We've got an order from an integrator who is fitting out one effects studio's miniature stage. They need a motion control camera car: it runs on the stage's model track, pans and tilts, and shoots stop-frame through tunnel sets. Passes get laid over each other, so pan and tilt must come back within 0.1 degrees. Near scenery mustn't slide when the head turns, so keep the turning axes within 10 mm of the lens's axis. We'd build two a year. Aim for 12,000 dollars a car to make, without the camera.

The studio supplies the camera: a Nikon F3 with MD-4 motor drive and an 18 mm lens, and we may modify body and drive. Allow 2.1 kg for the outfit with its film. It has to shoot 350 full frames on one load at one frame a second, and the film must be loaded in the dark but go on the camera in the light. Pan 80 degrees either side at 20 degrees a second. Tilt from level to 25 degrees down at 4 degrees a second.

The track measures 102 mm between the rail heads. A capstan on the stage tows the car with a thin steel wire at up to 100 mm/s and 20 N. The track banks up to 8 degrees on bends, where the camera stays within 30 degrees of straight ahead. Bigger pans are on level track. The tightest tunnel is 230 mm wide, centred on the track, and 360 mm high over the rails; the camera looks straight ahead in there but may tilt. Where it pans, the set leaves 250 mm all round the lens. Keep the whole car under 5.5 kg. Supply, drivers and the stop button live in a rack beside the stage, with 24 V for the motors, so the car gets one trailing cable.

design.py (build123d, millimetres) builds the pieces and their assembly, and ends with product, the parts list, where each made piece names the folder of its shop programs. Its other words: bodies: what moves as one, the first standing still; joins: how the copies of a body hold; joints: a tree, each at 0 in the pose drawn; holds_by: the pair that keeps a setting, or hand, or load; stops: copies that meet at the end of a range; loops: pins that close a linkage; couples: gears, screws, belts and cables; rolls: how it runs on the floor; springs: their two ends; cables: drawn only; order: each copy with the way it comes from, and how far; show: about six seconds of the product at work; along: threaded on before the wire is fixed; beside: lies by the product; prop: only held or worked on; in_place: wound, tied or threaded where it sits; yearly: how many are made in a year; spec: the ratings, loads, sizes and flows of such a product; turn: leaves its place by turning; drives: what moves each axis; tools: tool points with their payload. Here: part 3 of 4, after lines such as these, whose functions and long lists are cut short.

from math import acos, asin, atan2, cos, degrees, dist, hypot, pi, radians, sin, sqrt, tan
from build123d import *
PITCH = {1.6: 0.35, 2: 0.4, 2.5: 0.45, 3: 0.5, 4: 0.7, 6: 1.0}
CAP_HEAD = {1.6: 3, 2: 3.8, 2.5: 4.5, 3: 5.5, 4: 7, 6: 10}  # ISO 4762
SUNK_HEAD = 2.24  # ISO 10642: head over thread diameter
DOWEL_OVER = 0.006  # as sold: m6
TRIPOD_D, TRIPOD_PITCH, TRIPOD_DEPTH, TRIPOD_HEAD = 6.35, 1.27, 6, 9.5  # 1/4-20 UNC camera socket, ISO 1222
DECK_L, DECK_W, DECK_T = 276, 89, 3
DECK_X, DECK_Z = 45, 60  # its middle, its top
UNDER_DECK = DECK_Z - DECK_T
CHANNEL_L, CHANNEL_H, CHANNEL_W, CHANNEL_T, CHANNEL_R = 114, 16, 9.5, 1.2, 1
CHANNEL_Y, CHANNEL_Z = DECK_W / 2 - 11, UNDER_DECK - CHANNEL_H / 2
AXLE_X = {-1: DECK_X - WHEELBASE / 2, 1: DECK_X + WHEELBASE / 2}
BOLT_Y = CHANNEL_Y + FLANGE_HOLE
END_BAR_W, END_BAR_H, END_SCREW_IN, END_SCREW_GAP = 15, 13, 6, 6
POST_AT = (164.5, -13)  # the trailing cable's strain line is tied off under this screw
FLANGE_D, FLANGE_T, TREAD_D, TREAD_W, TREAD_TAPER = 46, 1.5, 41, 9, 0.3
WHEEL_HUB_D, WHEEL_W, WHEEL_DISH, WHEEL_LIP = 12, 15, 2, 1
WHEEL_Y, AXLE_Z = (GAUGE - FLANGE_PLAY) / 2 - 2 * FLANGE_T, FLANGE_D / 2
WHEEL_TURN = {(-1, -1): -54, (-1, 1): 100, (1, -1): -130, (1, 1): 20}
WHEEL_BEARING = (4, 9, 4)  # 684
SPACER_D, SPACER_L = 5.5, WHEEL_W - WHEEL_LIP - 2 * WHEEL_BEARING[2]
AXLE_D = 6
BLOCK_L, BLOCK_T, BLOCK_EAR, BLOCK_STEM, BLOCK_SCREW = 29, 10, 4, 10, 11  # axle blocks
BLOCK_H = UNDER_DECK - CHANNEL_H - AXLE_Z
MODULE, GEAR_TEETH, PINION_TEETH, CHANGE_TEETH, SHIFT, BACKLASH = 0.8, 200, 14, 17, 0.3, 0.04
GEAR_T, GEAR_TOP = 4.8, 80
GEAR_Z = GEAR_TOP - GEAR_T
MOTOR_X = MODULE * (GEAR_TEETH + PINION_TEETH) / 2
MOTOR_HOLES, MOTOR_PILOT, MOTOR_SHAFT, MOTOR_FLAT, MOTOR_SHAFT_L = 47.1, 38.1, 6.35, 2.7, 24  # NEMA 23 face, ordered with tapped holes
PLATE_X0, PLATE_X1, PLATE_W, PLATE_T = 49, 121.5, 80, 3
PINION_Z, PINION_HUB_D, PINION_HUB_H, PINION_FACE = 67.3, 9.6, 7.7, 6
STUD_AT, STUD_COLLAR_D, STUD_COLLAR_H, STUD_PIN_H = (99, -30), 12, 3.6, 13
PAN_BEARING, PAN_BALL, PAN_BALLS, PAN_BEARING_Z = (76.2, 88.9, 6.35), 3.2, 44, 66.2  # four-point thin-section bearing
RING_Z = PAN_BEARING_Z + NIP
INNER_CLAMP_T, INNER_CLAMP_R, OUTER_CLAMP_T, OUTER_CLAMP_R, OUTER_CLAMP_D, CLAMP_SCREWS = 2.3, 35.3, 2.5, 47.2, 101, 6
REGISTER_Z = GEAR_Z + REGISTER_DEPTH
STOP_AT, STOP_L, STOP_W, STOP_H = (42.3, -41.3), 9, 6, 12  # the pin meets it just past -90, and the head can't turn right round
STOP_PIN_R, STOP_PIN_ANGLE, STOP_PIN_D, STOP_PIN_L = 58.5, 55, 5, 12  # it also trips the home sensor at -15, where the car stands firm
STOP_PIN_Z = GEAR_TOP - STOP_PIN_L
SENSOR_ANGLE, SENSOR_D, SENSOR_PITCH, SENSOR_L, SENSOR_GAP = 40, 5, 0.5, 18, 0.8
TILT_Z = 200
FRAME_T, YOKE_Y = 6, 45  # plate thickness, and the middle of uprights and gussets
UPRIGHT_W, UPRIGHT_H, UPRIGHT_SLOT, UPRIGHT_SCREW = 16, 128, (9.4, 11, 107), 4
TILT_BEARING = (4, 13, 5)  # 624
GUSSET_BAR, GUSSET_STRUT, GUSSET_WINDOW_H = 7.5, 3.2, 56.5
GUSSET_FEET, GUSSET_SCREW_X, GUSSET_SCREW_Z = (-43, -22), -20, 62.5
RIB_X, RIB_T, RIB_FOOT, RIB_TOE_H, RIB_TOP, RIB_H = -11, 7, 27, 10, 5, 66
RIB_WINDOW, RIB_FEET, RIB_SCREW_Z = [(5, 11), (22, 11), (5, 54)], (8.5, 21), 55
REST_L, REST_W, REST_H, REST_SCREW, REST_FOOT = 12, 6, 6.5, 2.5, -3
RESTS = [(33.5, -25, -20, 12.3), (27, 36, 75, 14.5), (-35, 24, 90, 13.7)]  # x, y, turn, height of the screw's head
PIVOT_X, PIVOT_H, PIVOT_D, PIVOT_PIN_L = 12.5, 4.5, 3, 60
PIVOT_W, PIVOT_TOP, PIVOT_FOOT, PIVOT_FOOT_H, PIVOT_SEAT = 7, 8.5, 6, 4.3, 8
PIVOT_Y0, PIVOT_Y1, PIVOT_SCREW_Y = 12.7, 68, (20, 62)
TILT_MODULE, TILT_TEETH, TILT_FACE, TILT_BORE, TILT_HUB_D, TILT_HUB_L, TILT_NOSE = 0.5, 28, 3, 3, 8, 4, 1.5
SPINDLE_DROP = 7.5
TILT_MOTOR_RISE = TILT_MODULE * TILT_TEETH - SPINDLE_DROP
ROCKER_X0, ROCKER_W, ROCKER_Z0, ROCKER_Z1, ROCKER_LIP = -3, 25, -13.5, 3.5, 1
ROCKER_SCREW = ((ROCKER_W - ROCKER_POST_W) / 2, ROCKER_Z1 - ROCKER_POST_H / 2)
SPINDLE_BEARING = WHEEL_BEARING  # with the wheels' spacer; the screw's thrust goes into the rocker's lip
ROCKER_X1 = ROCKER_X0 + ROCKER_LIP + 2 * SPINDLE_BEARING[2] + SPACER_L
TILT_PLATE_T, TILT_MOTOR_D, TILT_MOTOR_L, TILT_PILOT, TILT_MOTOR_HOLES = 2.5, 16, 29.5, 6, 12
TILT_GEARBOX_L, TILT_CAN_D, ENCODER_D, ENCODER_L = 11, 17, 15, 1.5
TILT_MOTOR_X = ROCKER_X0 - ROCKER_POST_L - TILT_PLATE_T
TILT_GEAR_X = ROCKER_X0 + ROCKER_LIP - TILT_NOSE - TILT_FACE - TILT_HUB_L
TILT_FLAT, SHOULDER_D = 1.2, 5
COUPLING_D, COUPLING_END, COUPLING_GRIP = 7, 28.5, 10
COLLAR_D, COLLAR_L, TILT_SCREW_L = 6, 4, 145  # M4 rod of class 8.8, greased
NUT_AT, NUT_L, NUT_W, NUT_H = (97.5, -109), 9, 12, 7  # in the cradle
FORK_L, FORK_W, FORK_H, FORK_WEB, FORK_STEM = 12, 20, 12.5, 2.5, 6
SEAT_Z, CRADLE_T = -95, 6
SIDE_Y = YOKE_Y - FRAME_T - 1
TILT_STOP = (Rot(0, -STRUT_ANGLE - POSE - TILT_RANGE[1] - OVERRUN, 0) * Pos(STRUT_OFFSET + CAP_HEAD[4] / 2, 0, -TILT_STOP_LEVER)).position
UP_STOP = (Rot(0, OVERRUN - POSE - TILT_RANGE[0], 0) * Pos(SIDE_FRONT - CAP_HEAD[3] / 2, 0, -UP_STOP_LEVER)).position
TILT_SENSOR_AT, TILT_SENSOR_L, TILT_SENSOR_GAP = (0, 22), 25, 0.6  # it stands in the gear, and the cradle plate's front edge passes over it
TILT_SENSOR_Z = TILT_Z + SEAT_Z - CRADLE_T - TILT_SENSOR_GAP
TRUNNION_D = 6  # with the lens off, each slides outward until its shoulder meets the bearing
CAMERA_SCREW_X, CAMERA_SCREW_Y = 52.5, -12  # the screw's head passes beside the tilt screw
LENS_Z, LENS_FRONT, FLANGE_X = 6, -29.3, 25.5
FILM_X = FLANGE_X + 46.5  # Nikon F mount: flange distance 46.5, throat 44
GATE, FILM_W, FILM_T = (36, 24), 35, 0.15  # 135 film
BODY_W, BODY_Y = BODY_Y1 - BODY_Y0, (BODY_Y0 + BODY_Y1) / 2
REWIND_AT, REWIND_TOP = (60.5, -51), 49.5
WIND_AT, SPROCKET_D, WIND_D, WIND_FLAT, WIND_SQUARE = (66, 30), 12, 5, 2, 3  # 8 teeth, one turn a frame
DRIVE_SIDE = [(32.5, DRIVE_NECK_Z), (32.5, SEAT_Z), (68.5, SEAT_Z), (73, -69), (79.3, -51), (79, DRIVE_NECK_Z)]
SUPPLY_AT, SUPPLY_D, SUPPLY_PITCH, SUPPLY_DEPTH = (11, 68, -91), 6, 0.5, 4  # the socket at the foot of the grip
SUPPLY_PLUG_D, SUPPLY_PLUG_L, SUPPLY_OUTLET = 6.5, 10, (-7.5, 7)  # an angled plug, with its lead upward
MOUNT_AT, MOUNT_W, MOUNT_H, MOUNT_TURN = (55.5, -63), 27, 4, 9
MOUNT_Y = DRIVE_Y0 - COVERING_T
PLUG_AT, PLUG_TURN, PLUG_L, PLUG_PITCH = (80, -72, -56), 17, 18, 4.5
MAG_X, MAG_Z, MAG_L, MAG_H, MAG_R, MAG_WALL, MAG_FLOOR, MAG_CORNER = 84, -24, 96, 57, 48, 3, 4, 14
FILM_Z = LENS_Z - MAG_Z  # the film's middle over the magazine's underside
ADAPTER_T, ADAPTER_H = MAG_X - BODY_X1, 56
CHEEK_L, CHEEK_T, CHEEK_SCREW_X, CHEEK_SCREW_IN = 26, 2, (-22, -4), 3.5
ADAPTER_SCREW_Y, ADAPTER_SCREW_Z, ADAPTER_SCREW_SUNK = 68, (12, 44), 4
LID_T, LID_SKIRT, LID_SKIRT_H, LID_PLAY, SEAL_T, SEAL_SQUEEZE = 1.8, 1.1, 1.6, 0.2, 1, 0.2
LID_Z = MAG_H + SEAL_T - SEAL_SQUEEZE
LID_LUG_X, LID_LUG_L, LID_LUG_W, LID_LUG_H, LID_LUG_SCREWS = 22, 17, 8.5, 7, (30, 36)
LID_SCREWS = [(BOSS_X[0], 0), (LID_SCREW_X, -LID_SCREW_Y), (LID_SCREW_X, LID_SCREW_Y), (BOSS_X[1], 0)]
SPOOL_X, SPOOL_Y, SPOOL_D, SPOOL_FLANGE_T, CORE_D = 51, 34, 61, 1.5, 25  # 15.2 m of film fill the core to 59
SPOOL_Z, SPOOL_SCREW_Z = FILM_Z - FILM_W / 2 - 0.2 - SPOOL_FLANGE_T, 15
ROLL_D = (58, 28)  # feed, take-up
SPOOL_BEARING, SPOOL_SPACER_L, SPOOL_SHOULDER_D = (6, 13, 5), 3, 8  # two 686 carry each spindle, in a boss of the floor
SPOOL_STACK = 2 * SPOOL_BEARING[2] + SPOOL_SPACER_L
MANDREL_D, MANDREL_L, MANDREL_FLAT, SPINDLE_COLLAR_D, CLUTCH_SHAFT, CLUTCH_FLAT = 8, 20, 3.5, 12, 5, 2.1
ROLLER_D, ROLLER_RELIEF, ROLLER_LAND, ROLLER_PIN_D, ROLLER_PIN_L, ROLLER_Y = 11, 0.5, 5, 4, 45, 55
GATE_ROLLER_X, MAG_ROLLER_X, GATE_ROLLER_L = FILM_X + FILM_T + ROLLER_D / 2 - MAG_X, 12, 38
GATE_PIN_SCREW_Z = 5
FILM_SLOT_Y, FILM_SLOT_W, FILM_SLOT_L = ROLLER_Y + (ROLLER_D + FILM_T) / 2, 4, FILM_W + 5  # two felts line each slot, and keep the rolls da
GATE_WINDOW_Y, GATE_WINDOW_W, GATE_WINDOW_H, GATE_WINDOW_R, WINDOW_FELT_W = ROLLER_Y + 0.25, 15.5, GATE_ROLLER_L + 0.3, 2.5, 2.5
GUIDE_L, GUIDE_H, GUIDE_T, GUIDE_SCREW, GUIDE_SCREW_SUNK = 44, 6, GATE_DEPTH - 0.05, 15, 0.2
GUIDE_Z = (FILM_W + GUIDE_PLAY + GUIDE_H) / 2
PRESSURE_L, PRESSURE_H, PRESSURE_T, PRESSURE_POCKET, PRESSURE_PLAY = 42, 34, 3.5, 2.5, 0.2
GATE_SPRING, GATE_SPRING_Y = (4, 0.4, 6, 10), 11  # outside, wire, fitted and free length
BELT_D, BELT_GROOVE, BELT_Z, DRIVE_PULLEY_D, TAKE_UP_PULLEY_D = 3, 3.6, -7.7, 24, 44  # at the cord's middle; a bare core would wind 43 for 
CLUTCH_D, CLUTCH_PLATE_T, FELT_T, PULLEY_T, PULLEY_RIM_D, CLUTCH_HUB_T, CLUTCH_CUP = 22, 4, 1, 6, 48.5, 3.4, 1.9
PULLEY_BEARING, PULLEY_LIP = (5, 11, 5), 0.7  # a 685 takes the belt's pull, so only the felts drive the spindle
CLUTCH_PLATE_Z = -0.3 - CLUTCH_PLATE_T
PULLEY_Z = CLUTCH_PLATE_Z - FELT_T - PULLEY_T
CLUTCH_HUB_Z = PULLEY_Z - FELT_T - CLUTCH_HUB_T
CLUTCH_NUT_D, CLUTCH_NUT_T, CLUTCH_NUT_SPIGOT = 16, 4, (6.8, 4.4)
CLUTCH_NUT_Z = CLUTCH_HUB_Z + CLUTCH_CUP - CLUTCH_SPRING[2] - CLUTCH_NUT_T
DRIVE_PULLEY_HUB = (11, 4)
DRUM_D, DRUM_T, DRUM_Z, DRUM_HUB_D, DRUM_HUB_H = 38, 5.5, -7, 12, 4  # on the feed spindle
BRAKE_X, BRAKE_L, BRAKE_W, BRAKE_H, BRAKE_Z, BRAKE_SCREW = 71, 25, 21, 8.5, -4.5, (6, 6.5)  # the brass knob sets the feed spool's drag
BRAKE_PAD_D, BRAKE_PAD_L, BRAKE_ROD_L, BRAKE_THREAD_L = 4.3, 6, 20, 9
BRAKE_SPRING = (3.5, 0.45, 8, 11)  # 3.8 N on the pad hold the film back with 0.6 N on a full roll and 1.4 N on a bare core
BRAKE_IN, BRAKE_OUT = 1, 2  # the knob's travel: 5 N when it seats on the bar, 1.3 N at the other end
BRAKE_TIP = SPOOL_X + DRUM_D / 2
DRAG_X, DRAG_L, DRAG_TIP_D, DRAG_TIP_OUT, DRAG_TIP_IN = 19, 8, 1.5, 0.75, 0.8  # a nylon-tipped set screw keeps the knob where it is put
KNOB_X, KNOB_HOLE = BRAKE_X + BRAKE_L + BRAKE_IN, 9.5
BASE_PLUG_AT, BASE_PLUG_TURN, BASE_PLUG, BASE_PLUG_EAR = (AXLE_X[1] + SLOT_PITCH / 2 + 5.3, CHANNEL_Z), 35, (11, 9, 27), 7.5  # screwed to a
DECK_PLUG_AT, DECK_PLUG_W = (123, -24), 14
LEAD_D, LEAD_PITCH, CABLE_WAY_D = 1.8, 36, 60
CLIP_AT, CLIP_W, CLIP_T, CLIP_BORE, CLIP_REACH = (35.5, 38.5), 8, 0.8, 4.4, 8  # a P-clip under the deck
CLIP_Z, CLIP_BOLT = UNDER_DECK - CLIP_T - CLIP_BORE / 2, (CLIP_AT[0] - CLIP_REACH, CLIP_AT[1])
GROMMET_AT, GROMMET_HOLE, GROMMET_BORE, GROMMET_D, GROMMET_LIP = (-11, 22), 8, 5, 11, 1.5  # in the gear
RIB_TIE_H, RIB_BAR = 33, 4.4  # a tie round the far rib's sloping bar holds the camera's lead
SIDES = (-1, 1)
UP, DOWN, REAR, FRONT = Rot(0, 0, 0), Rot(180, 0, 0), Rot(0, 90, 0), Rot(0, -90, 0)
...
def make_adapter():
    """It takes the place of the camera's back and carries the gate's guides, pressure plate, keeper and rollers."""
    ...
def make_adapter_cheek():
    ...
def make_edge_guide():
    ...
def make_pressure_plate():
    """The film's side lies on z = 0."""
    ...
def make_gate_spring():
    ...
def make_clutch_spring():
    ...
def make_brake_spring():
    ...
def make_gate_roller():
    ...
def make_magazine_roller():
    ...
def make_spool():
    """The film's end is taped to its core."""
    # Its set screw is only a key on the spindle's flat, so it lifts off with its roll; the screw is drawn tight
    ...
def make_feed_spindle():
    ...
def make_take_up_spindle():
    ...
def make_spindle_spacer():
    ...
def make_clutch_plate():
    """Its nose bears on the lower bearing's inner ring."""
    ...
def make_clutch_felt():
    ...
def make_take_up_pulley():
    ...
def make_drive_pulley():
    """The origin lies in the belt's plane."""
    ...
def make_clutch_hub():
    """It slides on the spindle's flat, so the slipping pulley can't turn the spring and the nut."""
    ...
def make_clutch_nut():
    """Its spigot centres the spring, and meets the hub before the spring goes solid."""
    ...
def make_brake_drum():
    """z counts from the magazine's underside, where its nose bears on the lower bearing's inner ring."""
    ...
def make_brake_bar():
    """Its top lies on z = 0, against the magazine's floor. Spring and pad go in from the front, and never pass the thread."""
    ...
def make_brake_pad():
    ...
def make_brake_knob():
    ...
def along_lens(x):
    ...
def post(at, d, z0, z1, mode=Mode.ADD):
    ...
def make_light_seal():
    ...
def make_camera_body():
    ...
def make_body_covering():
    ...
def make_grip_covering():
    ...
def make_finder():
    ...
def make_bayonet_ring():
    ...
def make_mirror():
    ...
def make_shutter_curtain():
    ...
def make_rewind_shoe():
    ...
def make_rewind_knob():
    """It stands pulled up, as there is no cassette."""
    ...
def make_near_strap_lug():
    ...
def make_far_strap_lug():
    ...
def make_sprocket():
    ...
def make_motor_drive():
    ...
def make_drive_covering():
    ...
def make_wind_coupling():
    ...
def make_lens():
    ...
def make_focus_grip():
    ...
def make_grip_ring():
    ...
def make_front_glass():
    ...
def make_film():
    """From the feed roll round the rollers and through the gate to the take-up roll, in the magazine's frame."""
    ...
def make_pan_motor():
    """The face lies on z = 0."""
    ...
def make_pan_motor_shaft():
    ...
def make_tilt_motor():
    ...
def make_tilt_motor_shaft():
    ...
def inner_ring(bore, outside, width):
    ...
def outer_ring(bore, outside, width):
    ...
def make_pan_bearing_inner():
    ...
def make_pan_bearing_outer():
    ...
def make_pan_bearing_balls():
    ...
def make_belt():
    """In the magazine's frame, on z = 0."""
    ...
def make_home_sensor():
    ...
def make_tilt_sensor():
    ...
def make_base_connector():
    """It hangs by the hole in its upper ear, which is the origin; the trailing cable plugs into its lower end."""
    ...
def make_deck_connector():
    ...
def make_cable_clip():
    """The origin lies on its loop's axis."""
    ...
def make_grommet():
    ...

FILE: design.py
def make_supply_plug():
    """The origin lies in the socket's mouth, and x runs into it."""
    with BuildPart() as plug:
        with Locations(REAR):
            Cylinder(SUPPLY_D / 2, SUPPLY_DEPTH, align=LOW)
            Cylinder(SUPPLY_PLUG_D / 2, SUPPLY_PLUG_L, align=HIGH)
        post((SUPPLY_OUTLET[0], 0), 2 * LEAD_D, 0, SUPPLY_OUTLET[1])
    return plug.part


def make_tie_mount():
    with BuildPart() as mount:
        Box(MOUNT_W, MOUNT_W, 1, align=LOW)
        with BuildSketch(Plane.XY.offset(1)):
            Rectangle(MOUNT_W - 3, MOUNT_W - 3)
        with BuildSketch(Plane.XY.offset(MOUNT_H)):
            Rectangle(8, 8)
        loft()
        block(-2, 2, -MOUNT_W, MOUNT_W, 1.5, 2.8, Mode.SUBTRACT)
        block(-2, 2, 3, MOUNT_W, 1.5, MOUNT_H, Mode.SUBTRACT)
        block(-2, 2, -MOUNT_W, -3, 1.5, MOUNT_H, Mode.SUBTRACT)
        holes([(side * 9, 0, 0) for side in SIDES], Z, 4, MOUNT_H)
    return mount.part


def cable_tie(width, height, head):
    """A closed loop in the yz plane, with its head on -y."""
    with BuildPart() as tie:
        with BuildSketch(Plane.YZ):
            RectangleRounded(width + 2, height + 2, 1.4)
            RectangleRounded(width, height, 0.4, mode=Mode.SUBTRACT)
        extrude(amount=1.25, both=True)
        block(-head / 2, head / 2, -width / 2 - head, -width / 2, height / 2 - 2, height / 2 + 1.5)
    return tie.part


def make_mount_tie():
    return cable_tie(6.4, 3.2, 4.5)


def make_wire_tie():
    return cable_tie(5.4, 1.8, 5)


def make_lead_tie():
    """Drawn tight round the leads, it keeps them from slipping back through the grommet."""
    return cable_tie(CLIP_BORE, CLIP_BORE, 4.5)


def make_rib_tie():
    return cable_tie(RIB_BAR, RIB_T + LEAD_D, 4.5)


def make_camera_plug():
    with BuildPart() as plug:
        extrude(outline([(-9.5, -4.5, -3.3), (9, -4.5, 1), (9, 4.5, 1), (-9.5, 4.5, -3.3)]), PLUG_L, dir=Z)
        extrude(outline([(-8, -3.2, -2.4), (7.7, -3.2), (7.7, 3.2), (-8, 3.2, -2.4)], Plane.XY.offset(PLUG_L)), 1, dir=-Z, mode=Mode.SUBTRACT)
        holes([(k * PLUG_PITCH, 0, PLUG_L) for k in (-1, 0, 1)], -Z, 3.2, 12)
    return plug.part


# ---- Bought: fasteners. A screw's origin lies under its head, or on top of a sunk one, and its shank points to -z.
KEY = {1.6: 1.5, 2: 1.5, 2.5: 2, 3: 2.5, 4: 3, 6: 5, TRIPOD_D: 4.76}
NUT = {2: (4, 1.6), 2.5: (5, 2), 3: (5.5, 2.4), 5: (8, 2.7), 6: (10, 5.2), 8: (13, 4)}
WASHER_T = 1.6


def screw(d, length, head, key, socket):
    with BuildPart() as part:
        revolve(half_section([(0, -length), (d, -length, -0.12 * d), *head]), Axis.Z)
        with BuildSketch(Plane.XY.offset(head[-1][1])):
            RegularPolygon(key / 2, 6, major_radius=False)
        extrude(amount=-socket, mode=Mode.SUBTRACT)
    return part.part


def cap_screw(d, length):
    head = TRIPOD_HEAD if d == TRIPOD_D else CAP_HEAD[d]
    return screw(d, length, [(d, 0), (head, 0), (head, d, -0.1 * d), (0, d)], KEY[d], 0.55 * d)


def sunk_screw(d, length):
    return screw(d, length, [(d, -(SUNK_HEAD - 1) * d / 2), (SUNK_HEAD * d, 0), (0, 0)], 0.65 * d, 0.45 * d)


def button_screw(d, length):
    return screw(d, length, [(d, 0), (1.9 * d, 0), (1.9 * d, 0.1 * d), (1.5 * d, 0.4 * d), (0.85 * d, 0.55 * d), (0, 0.55 * d)], 0.65 * d, 0.35 * d)


def set_screw(d, length):
    return screw(d, length, [(d, 0), (0, 0)], d / 2, 0.4 * length)


def pan_screw(d, length):
    with BuildPart() as part:
        revolve(half_section([(0, -length), (d, -length, -0.12 * d), (d, 0), (2 * d, 0), (2 * d, 0.8 * d, 0.42 * d), (0, 0.8 * d)]), Axis.Z)
        with Locations((0, 0, 0.8 * d)):
            for turn in (45, 135):
                Box(1.1 * d, 0.22 * d, d, rotation=(0, 0, turn), mode=Mode.SUBTRACT)
    return part.part


def hex_nut(d):
    flats, height = NUT[d]
    with BuildPart() as nut:
        with BuildSketch():
            RegularPolygon(flats / 2, 6, major_radius=False)
        extrude(amount=height)
        revolve(ring_section(d, 1.2 * flats, height, 0.1 * flats), Axis.Z, mode=Mode.INTERSECT)
    return nut.part


def rod(d, z0, z1):
    with BuildPart() as part:
        revolve(half_section([(0, z0), (d, z0, -0.1 * d), (d, z1, -0.1 * d), (0, z1)]), Axis.Z)
    return part.part


def dowel(d, length):
    return rod(d + DOWEL_OVER, 0, length)


def make_drag_screw():
    """The origin lies at the end of its nylon tip."""
    with BuildPart() as part:
        with Locations((0, 0, DRAG_L)):
            add(set_screw(3, DRAG_L - DRAG_TIP_OUT))
        post((0, 0), DRAG_TIP_D, 0, DRAG_TIP_OUT + DRAG_TIP_IN, Mode.SUBTRACT)
    return part.part


def make_drag_tip():
    with BuildPart() as tip:
        post((0, 0), DRAG_TIP_D, 0, DRAG_TIP_OUT + DRAG_TIP_IN)
    return tip.part


def placed(piece, places):
    return [place * piece for place in places]


def on(points, z, turn=UP, frame=UP):
    return [frame * Pos(x, y, z) * turn for x, y in points]


def up_through_gear(points):
    return [Pos(x, y, GEAR_Z + z) * DOWN for x, y, z in under_gear(points)]


CORNERS = [(end, side) for end in SIDES for side in SIDES]
WHEELS = [Pos(AXLE_X[end], side * WHEEL_Y, AXLE_Z) * OUT[side] for end, side in CORNERS]
WHEEL_BEARINGS = [wheel * Pos(0, 0, z) for wheel in WHEELS for z in (0, WHEEL_BEARING[2] + SPACER_L)]
END_BARS = [Pos(DECK_X + end * DECK_L / 2, 0, CHANNEL_Z) * Rot(0, 0, 90 + 90 * end) for end in SIDES]
TRUNNIONS = [Pos(0, side * (YOKE_Y + FRAME_T / 2 - TILT_BEARING[2]), TILT_Z) * OUT[side] for side in SIDES]
SPINDLE_BEARINGS = [SPINDLE * Pos(0, 0, z) for z in (ROCKER_X0 + ROCKER_LIP, ROCKER_X1 - SPINDLE_BEARING[2])]
TILT_GEARS = [axis * Pos(0, 0, TILT_GEAR_X) for axis in (SPINDLE, TILT_ROTOR)]
REST_BLOCKS = [TABLE * Pos(x, y, 0) * Rot(0, 0, turn) for x, y, turn, _ in RESTS]
GATE_ROLLERS = on([(GATE_ROLLER_X, side * ROLLER_Y) for side in SIDES], 0, frame=MAGAZINE)
MAG_ROLLERS = on([(MAG_ROLLER_X, side * ROLLER_Y) for side in SIDES], 0, frame=MAGAZINE)
SPOOL_BEARINGS = [axis * Pos(0, 0, z) for axis in (FEED, TAKE_UP) for z in (0, SPOOL_STACK - SPOOL_BEARING[2])]
CHANGE = Pos(*STUD_AT, DECK_Z + PLATE_T + STUD_COLLAR_H)
LENS = CRADLE * Pos(0, 0, LENS_Z) * REAR
BRAKE = MAGAZINE * Pos(BRAKE_TIP, -SPOOL_Y, BRAKE_Z) * REAR
DRAG = MAGAZINE * Pos(BRAKE_X + DRAG_X, -SPOOL_Y - 1.97, BRAKE_Z) * OUT[-1]
RIB_SLOPE = degrees(atan2(RIB_FOOT - RIB_TOP, RIB_H - RIB_TOE_H))
RIB_EDGE = TABLE * Pos(RIB_X, YOKE_Y + FRAME_T / 2 + RIB_FOOT - (RIB_TIE_H - RIB_TOE_H) * tan(radians(RIB_SLOPE)), RIB_TIE_H) * Rot(RIB_SLOPE, 0, 0)  # z runs up the far rib's sloping edge
SUPPLY = CRADLE * Pos(SUPPLY_AT)

MOUNT = CRADLE * Pos(MOUNT_AT[0], MOUNT_Y, MOUNT_AT[1]) * OUT[-1] * Rot(0, 0, -MOUNT_TURN)
PLUG = CRADLE * Pos(PLUG_AT) * OUT[-1] * Rot(0, 0, PLUG_TURN)
BASE_CONNECTOR = Pos(BASE_PLUG_AT[0], CHANNEL_Y, BASE_PLUG_AT[1]) * Rot(0, -BASE_PLUG_TURN, 0) * Rot(0, 0, 180)
WIRE_Z = MOUNT_H + 0.9  # the camera's wires over the mount's back

if __name__ == "__main__":
    channel_turns = {(-1, -1): UP, (-1, 1): DOWN, (1, -1): Rot(0, 180, 0), (1, 1): Rot(0, 0, 180)}
    assembly = Compound(children=[
        Pos(0, 0, UNDER_DECK) * make_deck(),  # Deck-1
        *placed(make_channel(), [Pos(AXLE_X[e], s * CHANNEL_Y, CHANNEL_Z) * channel_turns[e, s] for e, s in CORNERS]),  # Channel
        *placed(sunk_screw(3, 8), on(FLUSH_BOLTS, DECK_Z)),  # Deck screw
        *placed(button_screw(3, 8), on(DOMED_BOLTS, DECK_Z)),  # Deck button screw
        *placed(hex_nut(3), on(DECK_BOLTS, UNDER_DECK - CHANNEL_T, DOWN)),  # Deck nut
        *placed(make_end_bar(), END_BARS),  # End bar
        *placed(button_screw(3, 8), [Pos(DECK_X + e * (DECK_L / 2 - END_SCREW_IN), s * (CHANNEL_Y + CHANNEL_T), CHANNEL_Z + a * END_SCREW_GAP / 2) * OUT[s] for s in SIDES for e in SIDES for a in SIDES]),  # End screw
        *placed(make_axle_block(), [Pos(AXLE_X[e], s * BOLT_Y, AXLE_Z) * Rot(0, 0, 90 + 90 * s) for e, s in CORNERS]),  # Axle block
        *placed(cap_screw(3, 8), on(BLOCK_BOLTS, AXLE_Z + BLOCK_H - BLOCK_EAR, DOWN)),  # Block screw
        *placed(hex_nut(3), on(BLOCK_BOLTS, AXLE_Z + BLOCK_H + CHANNEL_T)),  # Block nut
        *placed(make_axle(), [Pos(AXLE_X[e], 0, AXLE_Z) * OUT[1] for e in SIDES]),  # Axle
        *placed(set_screw(3, 4), [Pos(AXLE_X[e], s * BOLT_Y, AXLE_Z - AXLE_D / 2 - 3.99) * DOWN for e, s in CORNERS]),  # Axle set screw
        *placed(make_wheel(), [wheel * Rot(0, 0, WHEEL_TURN[corner]) for wheel, corner in zip(WHEELS, CORNERS)]),  # Wheel
        *placed(inner_ring(*WHEEL_BEARING), WHEEL_BEARINGS),  # Wheel bearing inner
        *placed(outer_ring(*WHEEL_BEARING), WHEEL_BEARINGS),  # Wheel bearing outer
        *placed(make_bearing_spacer(), [seat * Pos(0, 0, WHEEL_BEARING[2]) for seat in WHEELS + SPINDLE_BEARINGS[:1]]),  # Bearing spacer
        *placed(pan_screw(2.5, 6), [wheel * Pos(0, 0, WHEEL_W - WHEEL_LIP) for wheel in WHEELS]),  # Wheel screw
        Pos(AXLE_X[1], -WHEEL_Y - TREAD_W - 7, 0) * hex_nut(8),  # Chock nut-1
        Pos(*POST_AT, DECK_Z) * sleeve(6.4, 12, WASHER_T),  # Post washer-1
        Pos(*POST_AT, DECK_Z + WASHER_T) * cap_screw(6, 10),  # Post screw-1
        Pos(*POST_AT, UNDER_DECK) * Rot(0, 0, 30) * DOWN * hex_nut(6),  # Post nut-1
        BASE_CONNECTOR * make_base_connector(),  # Base connector-1
        BASE_CONNECTOR * Pos(0, -CHANNEL_T, 0) * OUT[-1] * button_screw(3, 8),  # Connector screw-1
        Pos(*DECK_PLUG_AT, DECK_Z) * make_deck_connector(),  # Deck connector-1
        Pos(*CLIP_AT, CLIP_Z) * make_cable_clip(),  # Cable clip-1
        Pos(*CLIP_BOLT, DECK_Z) * sunk_screw(3, 8),  # Clip screw-1
        Pos(*CLIP_BOLT, UNDER_DECK - 2 * CLIP_T) * DOWN * hex_nut(3),  # Clip nut-1
        Pos(*SENSOR_AT, STOP_PIN_Z - SENSOR_GAP) * make_home_sensor(),  # Home sensor-1
        Pos(*SENSOR_AT, UNDER_DECK) * DOWN * hex_nut(SENSOR_D),  # Sensor nut-1
        Pos(*STOP_AT, DECK_Z) * make_pan_stop(),  # Pan stop-1
        Pos(*STOP_AT, UNDER_DECK) * DOWN * sunk_screw(2.5, 10),  # Stop screw-1

        Pos(MOTOR_X, 0, UNDER_DECK) * make_pan_motor(),  # Pan motor-1
        PAN_ROTOR * Pos(0, 0, UNDER_DECK) * make_pan_motor_shaft(),  # Pan motor shaft-1
        Pos(MOTOR_X, 0, DECK_Z) * make_motor_plate(),  # Motor plate-1
        *placed(cap_screw(3, 10), on(MOTOR_BOLTS, DECK_Z + PLATE_T, frame=Pos(MOTOR_X, 0, 0))),  # Motor screw
        PAN_ROTOR * Pos(0, 0, PINION_Z) * make_pinion(),  # Pinion-1
        Pos(*STUD_AT, DECK_Z + PLATE_T) * make_pinion_stud(),  # Pinion stud-1
        Pos(*STUD_AT, DECK_Z) * DOWN * sunk_screw(3, 8),  # Stud screw-1
        *placed(make_pinion_guard(), [Pos(MOTOR_X, 0, (GEAR_TOP + DECK_Z + PLATE_T) / 2) * turn for turn in (DOWN, UP)]),  # Pinion guard
        *placed(sunk_screw(3, 8), on(GUARD_BOLTS, DECK_Z, DOWN, Pos(MOTOR_X, 0, 0))),  # Guard screw
        CHANGE * make_change_pinion(),  # Change pinion-1
        PAN_ROTOR * Pos(MOTOR_FLAT + 2, 0, PINION_Z + PINION_HUB_H / 2) * REAR * set_screw(2, 2),  # Pinion set screw-1
        CHANGE * Pos(MOTOR_SHAFT / 2 + 2.47, 0, PINION_HUB_H / 2) * REAR * set_screw(2.5, 2.5),  # Change set screw-1
        Pos(0, 0, DECK_Z) * make_base_ring(),  # Base ring-1
        *placed(cap_screw(3, 8), on(BASE_BOLTS, UNDER_DECK, DOWN)),  # Base screw
        Pos(0, 0, PAN_BEARING_Z) * make_pan_bearing_inner(),  # Pan bearing inner-1
        Pos(0, 0, PAN_BEARING_Z) * make_pan_bearing_balls(),  # Pan bearing balls-1
        Pos(0, 0, PAN_BEARING_Z) * make_pan_bearing_outer(),  # Pan bearing outer-1
        Pos(0, 0, PAN_BEARING_Z + PAN_BEARING[2]) * make_inner_clamp(),  # Inner clamp-1
        *placed(sunk_screw(2, 6), on(INNER_BOLTS, PAN_BEARING_Z + PAN_BEARING[2] + INNER_CLAMP_T)),  # Inner clamp screw
        Pos(0, 0, PAN_BEARING_Z) * DOWN * make_outer_clamp(),  # Outer clamp-1
        *placed(sunk_screw(2, 6), on(OUTER_BOLTS, PAN_BEARING_Z - OUTER_CLAMP_T, DOWN)),  # Outer clamp screw
        Pos(0, 0, RING_Z) * make_turntable_ring(),  # Turntable ring-1
        Pos(*GEAR_DOWEL_AT, GEAR_TOP - 10.5) * dowel(3, 10),  # Gear dowel-1
        Pos(0, 0, GEAR_Z) * make_pan_gear(),  # Pan gear-1
        *placed(sunk_screw(3, 10), on(GEAR_BOLTS, GEAR_TOP)),  # Gear screw
        Pos(*STOP_PIN_AT, STOP_PIN_Z) * dowel(STOP_PIN_D, STOP_PIN_L),  # Stop pin-1
        Pos(*GROMMET_AT, REGISTER_Z) * make_grommet(),  # Grommet-1
        Pos(*GROMMET_AT, GEAR_TOP + GROMMET_LIP + 2.25) * REAR * make_lead_tie(),  # Lead tie-1
        Pos(*TILT_SENSOR_AT, TILT_SENSOR_Z) * make_tilt_sensor(),  # Tilt sensor-1
        Pos(*TILT_SENSOR_AT, GEAR_TOP) * Rot(0, 0, 30) * hex_nut(SENSOR_D),  # Sensor nut-2
        TABLE * make_glare_pad(),  # Glare pad-1

        TABLE * Pos(0, -YOKE_Y, 0) * make_near_upright(),  # Near upright-1
        TABLE * Pos(0, YOKE_Y, 0) * make_far_upright(),  # Far upright-1
        *placed(sunk_screw(3, 10), up_through_gear(UPRIGHT_BOLTS + RIB_BOLTS)),  # Yoke screw
        *placed(make_gusset(), [TABLE * Pos(0, s * YOKE_Y, 0) for s in SIDES]),  # Gusset
        *placed(sunk_screw(2.5, 16), up_through_gear(GUSSET_BOLTS)),  # Gusset foot screw
        *placed(hex_nut(2.5), on(GUSSET_BOLTS, GEAR_TOP + GUSSET_BAR)),  # Gusset foot nut
        *placed(cap_screw(2, 18), [TABLE * Pos(GUSSET_SCREW_X, s * YOKE_Y, GUSSET_SCREW_Z) * FRONT for s in SIDES]),  # Gusset bolt
        *placed(hex_nut(2), [TABLE * Pos(-UPRIGHT_SLOT[0] / 2, s * YOKE_Y, GUSSET_SCREW_Z) * REAR for s in SIDES]),  # Gusset bolt nut
        *placed(make_rib(), [TABLE * Pos(RIB_X, s * (YOKE_Y + FRAME_T / 2), 0) * Rot(0, 0, 90 - 90 * s) for s in SIDES]),  # Rib
        *placed(cap_screw(2, 10), [TABLE * Pos(RIB_X, s * (YOKE_Y - FRAME_T / 2), RIB_SCREW_Z) * OUT[-s] for s in SIDES]),  # Rib screw
        RIB_EDGE * Pos(LEAD_D / 2, -RIB_BAR / 2, 0) * Rot(0, 0, 180) * REAR * make_rib_tie(),  # Rib tie-1
        Pos(TILT_STOP.X, YOKE_Y - FRAME_T / 2, TILT_Z + TILT_STOP.Z) * OUT[-1] * cap_screw(4, 6),  # Tilt stop screw-1
        *placed(cap_screw(3, 5), [Pos(UP_STOP.X, s * (YOKE_Y - FRAME_T / 2), TILT_Z + UP_STOP.Z) * OUT[-s] for s in SIDES]),  # Up stop screw
        *placed(make_rest_block(), REST_BLOCKS),  # Rest block
        *placed(sunk_screw(2.5, 10), up_through_gear(REST_BOLTS)),  # Rest block screw
        *placed(cap_screw(2, 12), [rest * Pos(REST_SCREW, 0, height) for rest, (*_, height) in zip(REST_BLOCKS, RESTS)]),  # Rest screw
        *placed(outer_ring(*TILT_BEARING), TRUNNIONS),  # Tilt bearing outer
        *placed(inner_ring(*TILT_BEARING), TRUNNIONS),  # Tilt bearing inner

        TABLE * Pos(PIVOT_X, -PIVOT_Y0, 0) * make_near_pivot_block(),  # Near pivot block-1
        TABLE * Pos(PIVOT_X, PIVOT_Y0, 0) * make_far_pivot_block(),  # Far pivot block-1
        *placed(cap_screw(2.5, 8), on(PIVOT_BOLTS, GEAR_TOP + PIVOT_FOOT_H)),  # Pivot block screw
        *placed(dowel(PIVOT_D, PIVOT_PIN_L), [ROCKER * Pos(0, s * (PIVOT_Y1 - PIVOT_PIN_L), 0) * OUT[s] for s in SIDES]),  # Pivot pin
        ROCKER * make_rocker(),  # Rocker-1
        ROCKER * Pos(TILT_MOTOR_X, 0, TILT_MOTOR_RISE) * make_tilt_motor_plate(),  # Tilt motor plate-1
        *placed(cap_screw(2, 6), [ROCKER * Pos(TILT_MOTOR_X, s * ROCKER_SCREW[0], ROCKER_SCREW[1]) * FRONT for s in SIDES]),  # Rocker screw
        TILT_MOTOR * Pos(0, 0, TILT_MOTOR_X) * make_tilt_motor(),  # Tilt motor-1
        TILT_ROTOR * Pos(0, 0, TILT_MOTOR_X) * make_tilt_motor_shaft(),  # Tilt motor shaft-1
        *placed(cap_screw(1.6, 5), [TILT_MOTOR * Pos(0, s * TILT_MOTOR_HOLES / 2, TILT_MOTOR_X + TILT_PLATE_T) for s in SIDES]),  # Tilt motor screw
        *placed(make_tilt_gear(), TILT_GEARS),  # Tilt gear
        *placed(set_screw(2, 2.5), [gear * Pos(TILT_FLAT + 2.5, 0, TILT_HUB_L / 2) * REAR for gear in TILT_GEARS]),  # Tilt gear set screw
        *placed(outer_ring(*SPINDLE_BEARING), SPINDLE_BEARINGS),  # Spindle bearing outer
        *placed(inner_ring(*SPINDLE_BEARING), SPINDLE_BEARINGS),  # Spindle bearing inner
        SPINDLE * make_tilt_spindle(),  # Tilt spindle-1
        SPINDLE * Pos(0, 0, COUPLING_END - COUPLING_GRIP + TILT_SCREW_L) * rod(4, -TILT_SCREW_L, 0),  # Tilt screw-1
        SPINDLE * Pos(0, 0, COUPLING_END) * make_lock_collar(),  # Lock collar-1
        ROCKER * Pos(NUT_X, 0, -SPINDLE_DROP) * make_tilt_nut(),  # Tilt nut-1
        CRADLE * Pos(NUT_AT[0], 0, SEAT_Z - CRADLE_T) * make_fork(),  # Fork-1
        *placed(dowel(PIVOT_D, 6), [CRADLE * Pos(NUT_AT[0], s * FORK_W / 2, NUT_AT[1]) * OUT[-s] for s in SIDES]),  # Fork pin
        CRADLE * Pos(NUT_AT[0], -FORK_STEM / 2 - 7.99, SEAT_Z - CRADLE_T / 2) * OUT[-1] * set_screw(3, 8),  # Fork set screw-1

        CRADLE * Pos(0, 0, SEAT_Z - CRADLE_T) * make_cradle_plate(),  # Cradle plate-1
        *placed(make_side_frame(), [CRADLE * Pos(0, s * SIDE_Y, 0) for s in SIDES]),  # Side frame
        *placed(sunk_screw(2.5, 12), on(SIDE_BOLTS, SEAT_Z - CRADLE_T, DOWN, CRADLE)),  # Side frame screw
        *placed(make_trunnion(), TRUNNIONS),  # Trunnion
        *placed(set_screw(2.5, 4), [CRADLE * Pos(0, s * SIDE_Y, TRUNNION_D / 2 + 3.99) for s in SIDES]),  # Trunnion set screw
        CRADLE * Pos(CAMERA_SCREW_X, CAMERA_SCREW_Y, SEAT_Z - CRADLE_T) * DOWN * sleeve(6.4, 12, WASHER_T),  # Camera washer-1
        CRADLE * Pos(CAMERA_SCREW_X, CAMERA_SCREW_Y, SEAT_Z - CRADLE_T - WASHER_T) * DOWN * cap_screw(TRIPOD_D, 12.7),  # Camera screw-1
        CRADLE * make_motor_drive(),  # Motor drive-1
        CRADLE * make_drive_covering(),  # Drive covering-1
        WIND * make_wind_coupling(),  # Wind coupling-1
        CRADLE * make_camera_body(),  # Camera body-1
        CRADLE * make_light_seal(),  # Light seal-1
        CRADLE * make_body_covering(),  # Body covering-1
        CRADLE * make_grip_covering(),  # Grip covering-1
        CRADLE * make_finder(),  # Finder-1
        CRADLE * make_bayonet_ring(),  # Bayonet ring-1
        CRADLE * make_mirror(),  # Mirror-1
        CRADLE * make_shutter_curtain(),  # Shutter curtain-1
        CRADLE * Pos(*REWIND_AT, REWIND_TOP) * make_rewind_shoe(),  # Rewind shoe-1
        CRADLE * Pos(*REWIND_AT, REWIND_TOP + 9.5) * make_rewind_knob(),  # Rewind knob-1
        CRADLE * make_near_strap_lug(),  # Near strap lug-1
        CRADLE * make_far_strap_lug(),  # Far strap lug-1
        WIND * make_sprocket(),  # Sprocket-1
        LENS * make_lens(),  # Lens-1
        LENS * make_focus_grip(),  # Focus grip-1
        LENS * make_grip_ring(),  # Grip ring-1
        LENS * make_front_glass(),  # Front glass-1
        MOUNT * make_tie_mount(),  # Tie mount-1
        MOUNT * Pos(0, 0, 4.3) * make_mount_tie(),  # Mount tie-1
        MOUNT * Pos(-7.5, 0, WIRE_Z) * make_wire_tie(),  # Wire tie-1
        PLUG * make_camera_plug(),  # Camera plug-1
        SUPPLY * make_supply_plug(),  # Supply plug-1

        MAGAZINE * make_adapter(),  # Adapter-1
        *placed(make_adapter_cheek(), [MAGAZINE * Pos(0, s * (BODY_W / 2 - CHEEK_T), ADAPTER_H / 2) * OUT[s] for s in SIDES]),  # Adapter cheek
        *placed(sunk_screw(2, 6), [MAGAZINE * Pos(CHEEK_SCREW_X[0], s * BODY_W / 2, z) * OUT[s] for s in SIDES for z in CHEEK_BOLT_Z]),  # Body screw
        *placed(sunk_screw(2, 6), [MAGAZINE * Pos(CHEEK_SCREW_X[1], s * BODY_W / 2, z) * OUT[s] for s in SIDES for z in CHEEK_BOLT_Z]),  # Cheek screw
        *placed(make_edge_guide(), [MAGAZINE * Pos(-ADAPTER_T, -BODY_Y, FILM_Z + a * GUIDE_Z) * FRONT for a in SIDES]),  # Edge guide
        *placed(sunk_screw(2, 6), [MAGAZINE * Pos(GUIDE_SCREW_SUNK - ADAPTER_T - GUIDE_T, y, z) * FRONT for y, z in GUIDE_BOLTS]),  # Guide screw
        CRADLE * along_lens(FILM_X + FILM_T).location * make_pressure_plate(),  # Pressure plate-1
        *placed(make_gate_spring(), [CRADLE * Pos(FILM_X + FILM_T + PRESSURE_T, a * GATE_SPRING_Y, LENS_Z) * REAR for a in SIDES]),  # Gate spring
        *placed(make_gate_roller(), [r * Pos(0, 0, FILM_Z - GATE_ROLLER_L / 2) for r in GATE_ROLLERS]),  # Gate roller
        *placed(make_magazine_roller(), [r * Pos(0, 0, MAG_FLOOR + 0.1) for r in MAG_ROLLERS]),  # Magazine roller
        *placed(dowel(ROLLER_PIN_D, ROLLER_PIN_L), GATE_ROLLERS + MAG_ROLLERS),  # Roller pin
        *placed(set_screw(2.5, 4), [r * Pos(ROLLER_PIN_D / 2 + 4, 0, GATE_PIN_SCREW_Z) * REAR for r in GATE_ROLLERS]),  # Roller set screw
        MAGAZINE * make_magazine_shell(),  # Magazine shell-1
        *placed(make_throat_felt(), [MAGAZINE * Pos(SEAL_SQUEEZE, s * FILM_SLOT_Y, FILM_Z) * REAR * Rot(0, 0, turn) for s in SIDES for turn in (0, 180)]),  # Throat felt
        *placed(make_window_felt(), [MAGAZINE * Pos(SEAL_SQUEEZE - SEAL_T, s * GATE_WINDOW_Y, FILM_Z) * Plane.YZ.location for s in SIDES]),  # Window felt
        *placed(cap_screw(2.5, 10), [MAGAZINE * Pos(ADAPTER_SCREW_SUNK - ADAPTER_T, s * ADAPTER_SCREW_Y, z) * FRONT for s in SIDES for z in ADAPTER_SCREW_Z]),  # Adapter screw
        *placed(make_lid_lug(), [MAGAZINE * Pos(LID_LUG_X, s * (BODY_W / 2 - MAG_WALL), MAG_H - LID_LUG_H / 2) * Rot(90 + 90 * s, 0, 0) for s in SIDES]),  # Lid lug
        *placed(sunk_screw(2, 8), [MAGAZINE * Pos(x, s * BODY_W / 2, MAG_H - LID_LUG_H / 2) * OUT[s] for s in SIDES for x in LID_LUG_SCREWS]),  # Lug screw
        MAGAZINE * Pos(0, 0, LID_Z - SEAL_T) * make_lid_seal(),  # Lid seal-1
        MAGAZINE * Pos(0, 0, LID_Z) * make_magazine_lid(),  # Magazine lid-1
        *placed(make_thumb_screw(), on(LID_SCREWS, LID_Z + LID_T, frame=MAGAZINE)),  # Thumb screw
        *placed(inner_ring(*SPOOL_BEARING), SPOOL_BEARINGS),  # Spool bearing inner
        *placed(outer_ring(*SPOOL_BEARING), SPOOL_BEARINGS),  # Spool bearing outer
        *placed(make_spindle_spacer(), [axis * Pos(0, 0, SPOOL_BEARING[2]) for axis in (FEED, TAKE_UP)]),  # Spindle spacer
        FEED * make_feed_spindle(),  # Feed spindle-1
        TAKE_UP * make_take_up_spindle(),  # Take-up spindle-1
        *placed(make_spool(), [axis * Pos(0, 0, SPOOL_Z) for axis in (FEED, TAKE_UP)]),  # Spool
        *placed(set_screw(3, 8), [axis * Pos(MANDREL_FLAT + 8, 0, SPOOL_Z + SPOOL_SCREW_Z) * REAR for axis in (FEED, TAKE_UP)]),  # Spool set screw
        TAKE_UP * Pos(0, 0, CLUTCH_PLATE_Z) * make_clutch_plate(),  # Clutch plate-1
        TAKE_UP * Pos(CLUTCH_SHAFT / 2 + 7.99, 0, CLUTCH_PLATE_Z + CLUTCH_PLATE_T / 2) * REAR * set_screw(2, 8),  # Clutch set screw-1
        *placed(make_clutch_felt(), [TAKE_UP * Pos(0, 0, z) for z in (PULLEY_Z + PULLEY_T, PULLEY_Z - FELT_T)]),  # Clutch felt
        TAKE_UP * Pos(0, 0, PULLEY_Z) * make_take_up_pulley(),  # Take-up pulley-1
        TAKE_UP * Pos(0, 0, PULLEY_Z + PULLEY_LIP) * inner_ring(*PULLEY_BEARING),  # Pulley bearing inner-1
        TAKE_UP * Pos(0, 0, PULLEY_Z + PULLEY_LIP) * outer_ring(*PULLEY_BEARING),  # Pulley bearing outer-1
        TAKE_UP * Pos(0, 0, CLUTCH_HUB_Z) * make_clutch_hub(),  # Clutch hub-1
        TAKE_UP * Pos(0, 0, CLUTCH_NUT_Z + CLUTCH_NUT_T) * make_clutch_spring(),  # Clutch spring-1
        TAKE_UP * Pos(0, 0, CLUTCH_NUT_Z) * make_clutch_nut(),  # Clutch nut-1
        WIND * Pos(0, 0, MAG_Z + BELT_Z) * make_drive_pulley(),  # Drive pulley-1
        WIND * Pos(WIND_FLAT + 3, 0, MAG_Z + BELT_Z - BELT_D / 2 - 1 - DRIVE_PULLEY_HUB[1] / 2) * REAR * set_screw(2, 3),  # Pulley set screw-1
        MAGAZINE * Pos(0, 0, BELT_Z) * make_belt(),  # Belt-1

        FEED * make_brake_drum(),  # Brake drum-1
        FEED * Pos(CLUTCH_FLAT + 3, 0, DRUM_Z - DRUM_HUB_H / 2) * REAR * set_screw(2, 3),  # Drum set screw-1
        MAGAZINE * Pos(BRAKE_X, -SPOOL_Y, 0) * make_brake_bar(),  # Brake bar-1
        *placed(cap_screw(3, 8), on(BRAKE_BOLTS, 4 - BRAKE_H, DOWN, MAGAZINE)),  # Brake bar screw
        BRAKE * make_brake_pad(),  # Brake pad-1
        BRAKE * Pos(0, 0, BRAKE_PAD_L) * make_brake_spring(),  # Brake spring-1
        BRAKE * Pos(0, 0, BRAKE_PAD_L + BRAKE_SPRING[2] + BRAKE_ROD_L) * rod(4, -BRAKE_ROD_L, 0),  # Brake screw-1
        BRAKE * Pos(0, 0, KNOB_X - BRAKE_TIP) * make_brake_knob(),  # Brake knob-1
        DRAG * make_drag_screw(),  # Drag screw-1
        DRAG * make_drag_tip(),  # Drag tip-1
        MAGAZINE * make_film(),  # Film-1
        FEED * Pos(0, 0, SPOOL_Z + SPOOL_FLANGE_T) * sleeve(CORE_D, ROLL_D[0], FILM_W),  # Feed roll-1
        TAKE_UP * Pos(0, 0, SPOOL_Z + SPOOL_FLANGE_T) * sleeve(CORE_D, ROLL_D[1], FILM_W),  # Take-up roll-1
    ])


def all_of(name, count, first=1):
    return [f"{name}-{k}" for k in range(first, first + count)]


def one(*names):
    return [f"{name}-1" for name in names]


def point(frame, *p):
    return list((frame * Pos(*p)).position) if p else list(frame.position)


def way(frame, direction=Z):
    return list((frame * Pos(direction)).position - frame.position)


def put(copies, direction, travel=20, frame=UP):
    return {"put": [copies] if isinstance(copies, str) else copies, "from": way(frame, direction), "travel": travel}


def hinge(name, parent, child, frame, **more):
    return {"name": name, "type": "hinge", "on": parent, "moves": child, "at": point(frame), "axis": way(frame), **more}


def thread(d, start, end, male=False, pitch=None):
    return {"male": male, "d": d, "pitch": pitch or PITCH[d], "from": list(start), "to": list(end)}


def made(name, material, finish, **more):
    return {name: {"folder": name.lower().replace(" ", "_").replace("-", "_"), "material": material, "finish": finish, **more}}


def unit(bought, material, finish, grams, **more):
    return {"bought": bought, "material": material, "finish": finish, "grams": grams, **more}


def twisted(stations, colours, d, pitch):
    """The wires of a twisted bundle; stations are (body, point) along its middle, with no body where it hangs free."""
    middle = Edge.make_spline([Vector(p) for _, p in stations])
    steps, lay, across, wires = round(5 * middle.length / pitch), 0.72 * d, Y, [[] for _ in colours]
    for step in range(steps + 1):
        at, along = middle @ (step / steps), middle % (step / steps)
        across = (across - along * across.dot(along)).normalized()
        body = min(stations, key=lambda station: dist(station[1], tuple(at)))[0]
        for k, points in enumerate(wires if body else []):
            u, v = polar(lay, 360 * (k / len(colours) + step / 5))
            out = across * u + along.cross(across) * v
            points.append([body, list(at + out), list((along + along.cross(out) * (2 * pi / pitch)).normalized())])
    return [{"d": d, "finish": colour, "through": points} for colour, points in zip(colours, wires)]


def camera_wire(k, finish):
    """From the drive's remote terminal round its end, through both ties, and into pole k of the plug."""
    rise, z = -1.6 * k, MOUNT_AT[1] + 1 - 1.6 * k
    return lead(
        1.4, finish, ("cradle", CRADLE, (31, -50, z), -Y), ("cradle", CRADLE, (31.2, -56, z), -Y), ("cradle", CRADLE, (38, -64, z), (1, -0.35, 0)),
        ("cradle", MOUNT, (-7.5, rise, WIRE_Z), X), ("cradle", MOUNT, (0, rise, WIRE_Z), X), ("cradle", MOUNT, (10, rise - 1.5, WIRE_Z), (1, -0.1, 0)),
        ("cradle", PLUG, (k * PLUG_PITCH - 1.5, -6, -6), (0.45, 1, 0)), ("cradle", PLUG, (k * PLUG_PITCH, 0, 0), Z))


def lead(d, finish, *stations):
    """Stations are (body, frame, point, direction)."""
    return {"d": d, "finish": finish, "through": [[body, point(frame, *p), way(frame, Vector(direction).normalized())] for body, frame, p, direction in stations]}


def branch(wire, early, *stations):
    """A wire leaves its bundle so many points before the end, and goes on through the stations."""
    return wire | {"through": wire["through"][:len(wire["through"]) - early] + lead(wire["d"], wire["finish"], *stations)["through"]}


def head_harness():
    """Four leads: from the deck connector in a fixed bow clear of the gear, through the clip under the deck, and up through bearing and grommet."""
    bow = [(DECK_PLUG_AT[0] + 2, DECK_PLUG_AT[1] + 3, DECK_Z + 5), (113, 0, 71), (101, 30, 75), (91, 58, 78), (75, 85, 80), (55, 98, 79), (39, 95, 74), (36, 82, 63), (CLIP_AT[0], 64, CLIP_Z + 1)]
    clipped = [(CLIP_AT[0], CLIP_AT[1] + y, CLIP_Z) for y in (CLIP_W, 0, -CLIP_W)]
    # Between clip and grommet 120 hang free, of which the pan's ends need 80
    slack = [("truck", (31, 16, 53)), ("truck", (21, 2, 52)), (None, (10, -9, 51)), (None, (-2, -13, 51)), *[("turntable", p) for p in ((-13, -7, 51), (-17, 5, 53), (-14, 17, 58))]]
    rise = [("turntable", (*GROMMET_AT, z)) for z in (GEAR_Z - 7, GEAR_Z, GEAR_TOP + GROMMET_LIP + 4)]
    motor, encoder, camera, sensor = twisted([("truck", p) for p in bow + clipped] + slack + rise, WIRE_COLOURS, LEAD_D, LEAD_PITCH)
    tail, top, on_rib = TILT_MOTOR_X - TILT_MOTOR_L, TILT_MOTOR_RISE + TILT_CAN_D / 2, (RIB_T + LEAD_D) / 2
    return [
        branch(motor, 0, ("turntable", UP, (-18, 17, 94), (-1, -0.8, 0.2)), ("rocker", ROCKER, (tail + 7, 0, top), (0, -0.6, -1))),
        branch(encoder, 0, ("turntable", UP, (-20, 19, 93), (-1, -0.6, 0.2)), ("rocker", ROCKER, (tail + 3, 0, top), (0, -0.6, -1))),
        branch(sensor, 5, ("turntable", UP, (-7, 20, 58), (1, 0.5, 0.8)), ("turntable", UP, (*TILT_SENSOR_AT, TILT_SENSOR_Z - TILT_SENSOR_L), Z)),
        branch(  # under the cradle and through the far upright's slot; between tie and plug a hairpin of 100 spans 57 at most
            camera, 0, ("turntable", UP, (-8, 30, 93), (0.5, 1, 0.15)), ("turntable", UP, (0, YOKE_Y, 95), Y), ("turntable", UP, (-3, 59, 98), (-0.4, 1, 0.5)),
            *[("turntable", RIB_EDGE, (on_rib, -RIB_BAR / 2, z), Z) for z in (-3, 3)], ("turntable", UP, (-6, 56, 146), Z),
            ("turntable", UP, (0, 62, 156), (1, 1, 0)), ("cradle", SUPPLY, (SUPPLY_OUTLET[0], 1, 32), -Z), ("cradle", SUPPLY, (SUPPLY_OUTLET[0], 0, SUPPLY_OUTLET[1]), -Z))]


def release_wire():
    """From the remote terminal down the drive's front, behind both side frames, and round the grip to the supply plug."""
    x, low = DRIVE_SIDE[0][0] - 0.8, SUPPLY_AT[2]
    way_round = [((31, -49, -67), (0, -0.5, -1)), ((x, -53, -75), -Z), ((x, -46, -81), Y), ((x, 42, -81), Y), ((26, 50.5, low + 3), (-1, 0.3, -0.5)), ((17, 53, low), (-1, 0.6, 0)), ((9, 60, low), (-0.4, 1, 0))]
    return lead(1.4, BLUE_WIRE, *[("cradle", CRADLE, *station) for station in way_round], ("cradle", SUPPLY, (-3, -SUPPLY_PLUG_D / 2, 0), Y))


ALUMINIUM, STAINLESS, BRASS, ACETAL = "aluminium 6061-T6", "stainless steel 303", "brass C360", "acetal (POM)"
BRIGHT, ANODISED, BLACK, DARK, STEEL = "aluminium", "#14171f anodised", "#14171f paint", "blackened steel", "stainless steel"
F3, NIKKOR = "Nikon F3 camera body with DE-2 finder", "Nikkor 18 mm wide-angle lens, F mount"
MD4 = "Nikon MD-4 motor drive, converted for a take-off pulley, 12 V, slowed to 9.6 V"
PAN_MOTOR = "round size 23 stepper motor, 57 x 49, 200 steps, 0.45 N m, 1.5 A a phase, flange tapped M3"
TILT_SERVO = "17 mm coreless DC servo motor with encoder, 24 V, gearbox 11.8:1, 0.019 N m at 700 rpm and 0.25 A, 0.04 N m peak"
FILM = "35 mm film"
DRAG_UNIT = "set screw with nylon tip M3 x 8, socket 1.5"
PAN_UNIT = "thin section bearing 76.2 x 88.9 x 6.35, four-point, 6 kN"
CAMERA_PARTS = one("Camera body", "Light seal", "Body covering", "Grip covering", "Finder", "Bayonet ring", "Mirror", "Shutter curtain", "Rewind shoe", "Rewind knob", "Near strap lug", "Far strap lug")
LENS_PARTS = one("Lens", "Focus grip", "Grip ring", "Front glass")
WHEEL_NAMES = ["front near wheel", "front far wheel", "rear near wheel", "rear far wheel"]
ROLLER_NAMES = dict(zip(["feed gate roller", "take-up gate roller", "feed roller", "take-up roller"], all_of("Gate roller", 2) + all_of("Magazine roller", 2)))
WIRE_COLOURS, BLUE_WIRE = ["#d8402f plastic", "#f0ecd8 plastic", "#e58a3a plastic", "#e4e8dc plastic"], "#3f8fd0 plastic"
TILT_AXIS = Pos(0, 0, TILT_Z) * OUT[-1]  # positive lowers the lens
NUT_TRAVEL = ROCKER * Pos(NUT_X, 0, -SPINDLE_DROP) * REAR
PAN_RATIO = GEAR_TEETH / PINION_TEETH
BRAKE_TURNS = [360 * travel / PITCH[4] for travel in (-BRAKE_OUT, BRAKE_IN)]
# Screws, nuts and set screws go in with medium thread locker, but for those worked by hand and the four body screws, which free the back; their joins don't list it
SCREWS = {
    "Deck button screw": ("ISO7380 M3x8", DARK), "Clip screw": ("ISO10642 M3x8", STEEL), "Clip nut": ("ISO4032 M3", STEEL), "Tilt stop screw": ("ISO4762 M4x6", DARK),
    "Deck screw": ("ISO10642 M3x8", STEEL), "Deck nut": ("ISO4032 M3", STEEL), "End screw": ("ISO7380 M3x8", DARK), "Post nut": ("ISO4032 M6", DARK),
    "Block screw": ("ISO4762 M3x8", DARK), "Block nut": ("ISO4032 M3", DARK), "Axle set screw": ("ISO4026 M3x4", DARK), "Wheel screw": ("ISO7045 M2.5x6", STEEL),
    "Sensor nut": ("ISO4035 M5x0.5", STEEL), "Post washer": ("ISO7089 M6", STEEL), "Post screw": ("ISO4762 M6x10", DARK), "Connector screw": ("ISO7380 M3x8", DARK), "Stop screw": ("ISO10642 M2.5x10", STEEL),
    "Motor screw": ("ISO4762 M3x10", DARK), "Stud screw": ("ISO10642 M3x8", STEEL), "Guard screw": ("ISO10642 M3x8", STEEL),
    "Pinion set screw": ("ISO4026 M2x2", DARK), "Change set screw": ("ISO4026 M2.5x2.5", DARK), "Base screw": ("ISO4762 M3x8", DARK),
    "Inner clamp screw": ("ISO10642 M2x6", STEEL), "Outer clamp screw": ("ISO10642 M2x6", STEEL), "Gear dowel": ("ISO2338 3x10", STEEL), "Gear screw": ("ISO10642 M3x10", STEEL),
    "Stop pin": ("ISO2338 5x12", DARK), "Yoke screw": ("ISO10642 M3x10", STEEL), "Gusset foot screw": ("ISO10642 M2.5x16", DARK), "Gusset foot nut": ("ISO4032 M2.5", DARK),
    "Gusset bolt": ("ISO4762 M2x18", DARK), "Gusset bolt nut": ("ISO4032 M2", DARK), "Rib screw": ("ISO4762 M2x10", DARK), "Up stop screw": ("ISO4762 M3x5", DARK),
    "Rest block screw": ("ISO10642 M2.5x10", STEEL), "Rest screw": ("ISO4762 M2x12", DARK), "Pivot block screw": ("ISO4762 M2.5x8", DARK), "Pivot pin": ("ISO2338 3x60", STEEL),
    "Rocker screw": ("ISO4762 M2x6", DARK), "Tilt motor screw": ("ISO4762 M1.6x5", DARK), "Tilt gear set screw": ("ISO4026 M2x2.5", DARK), "Tilt screw": ("ROD M4x145", DARK),
    "Trunnion set screw": ("ISO4026 M2.5x4", DARK), "Fork pin": ("ISO2338 3x6", STEEL), "Fork set screw": ("ISO4026 M3x8", DARK), "Side frame screw": ("ISO10642 M2.5x12", STEEL),
    "Camera washer": ("ISO7089 M6", DARK), "Body screw": ("ISO10642 M2x6", STEEL), "Cheek screw": ("ISO10642 M2x6", DARK), "Guide screw": ("ISO10642 M2x6", DARK),
    "Roller pin": ("ISO2338 4x45", STEEL), "Roller set screw": ("ISO4026 M2.5x4", DARK), "Adapter screw": ("ISO4762 M2.5x10", DARK), "Lug screw": ("ISO10642 M2x8", DARK), "Spool set screw": ("ISO4026 M3x8", DARK),
    "Clutch set screw": ("ISO4026 M2x8", DARK), "Pulley set screw": ("ISO4026 M2x3", DARK), "Drum set screw": ("ISO4026 M2x3", DARK), "Brake bar screw": ("ISO4762 M3x8", DARK), "Brake screw": ("ROD M4x20", DARK),
    "Wheel bearing inner": ("BEARING 684", STEEL), "Wheel bearing outer": ("BEARING 684", DARK), "Tilt bearing inner": ("BEARING 624", STEEL), "Tilt bearing outer": ("BEARING 624", "#a89474 metal"),
    "Spindle bearing inner": ("BEARING 684", STEEL), "Spindle bearing outer": ("BEARING 684", STEEL),
    "Spool bearing inner": ("BEARING 686", STEEL), "Spool bearing outer": ("BEARING 686", STEEL), "Pulley bearing inner": ("BEARING 685", STEEL), "Pulley bearing outer": ("BEARING 685", STEEL),
}


def wheel_steps(k):
    out, (a, b) = OUT[CORNERS[k][1]], all_of("", 2, 2 * k + 1)
    steps = [put(f"Wheel-{k + 1}", Z), put(["Wheel bearing inner" + b, "Wheel bearing outer" + b], -Z, frame=out), put(f"Bearing spacer-{k + 1}", -Z, frame=out),
             put(["Wheel bearing inner" + a, "Wheel bearing outer" + a], -Z, frame=out)]
    return [{"group": WHEEL_NAMES[k], "steps": steps}, put("@" + WHEEL_NAMES[k], Z, frame=out), put(f"Wheel screw-{k + 1}", Z, frame=out)]


def each_side(name, count=1, inward=False, travel=20):
    """The near copies of a piece, then the far ones, each from its own side."""
    return [put(all_of(name, count, 1 + k * count), Y * (-side if inward else side), travel) for k, side in enumerate(SIDES)]


def upright_steps(k):
    name, out = ("near", "far")[k], Y * SIDES[k]
    steps = [put(f"{name.title()} upright-1", Z), put([f"Tilt bearing inner-{k + 1}", f"Tilt bearing outer-{k + 1}"], out), put(f"Gusset-{k + 1}", -X),
             put(f"Gusset bolt nut-{k + 1}", out), put(f"Gusset bolt-{k + 1}", -X), put(f"Rib-{k + 1}", out), put(f"Rib screw-{k + 1}", -out), put(f"Up stop screw-{k + 1}", -out)]
    return [{"group": f"{name} upright", "steps": steps}, put(f"@{name} upright", Z, 30)]


def spool_steps(k):
    name, (low, high) = ("Feed", "Take-up")[k], [[f"Spool bearing {ring}-{2 * k + n}" for ring in ("inner", "outer")] for n in (1, 2)]
    steps = [put(f"{name} spindle-1", Z), put(f"Spool-{k + 1}", Z, 30, CRADLE), put(f"Spool set screw-{k + 1}", X, frame=CRADLE)]
    return [*[put(copies, -Z, frame=CRADLE) for copies in (high, f"Spindle spacer-{k + 1}", low)], {"group": f"{name} spool", "steps": steps}, put(f"@{name} spool", Z, 90, CRADLE)]
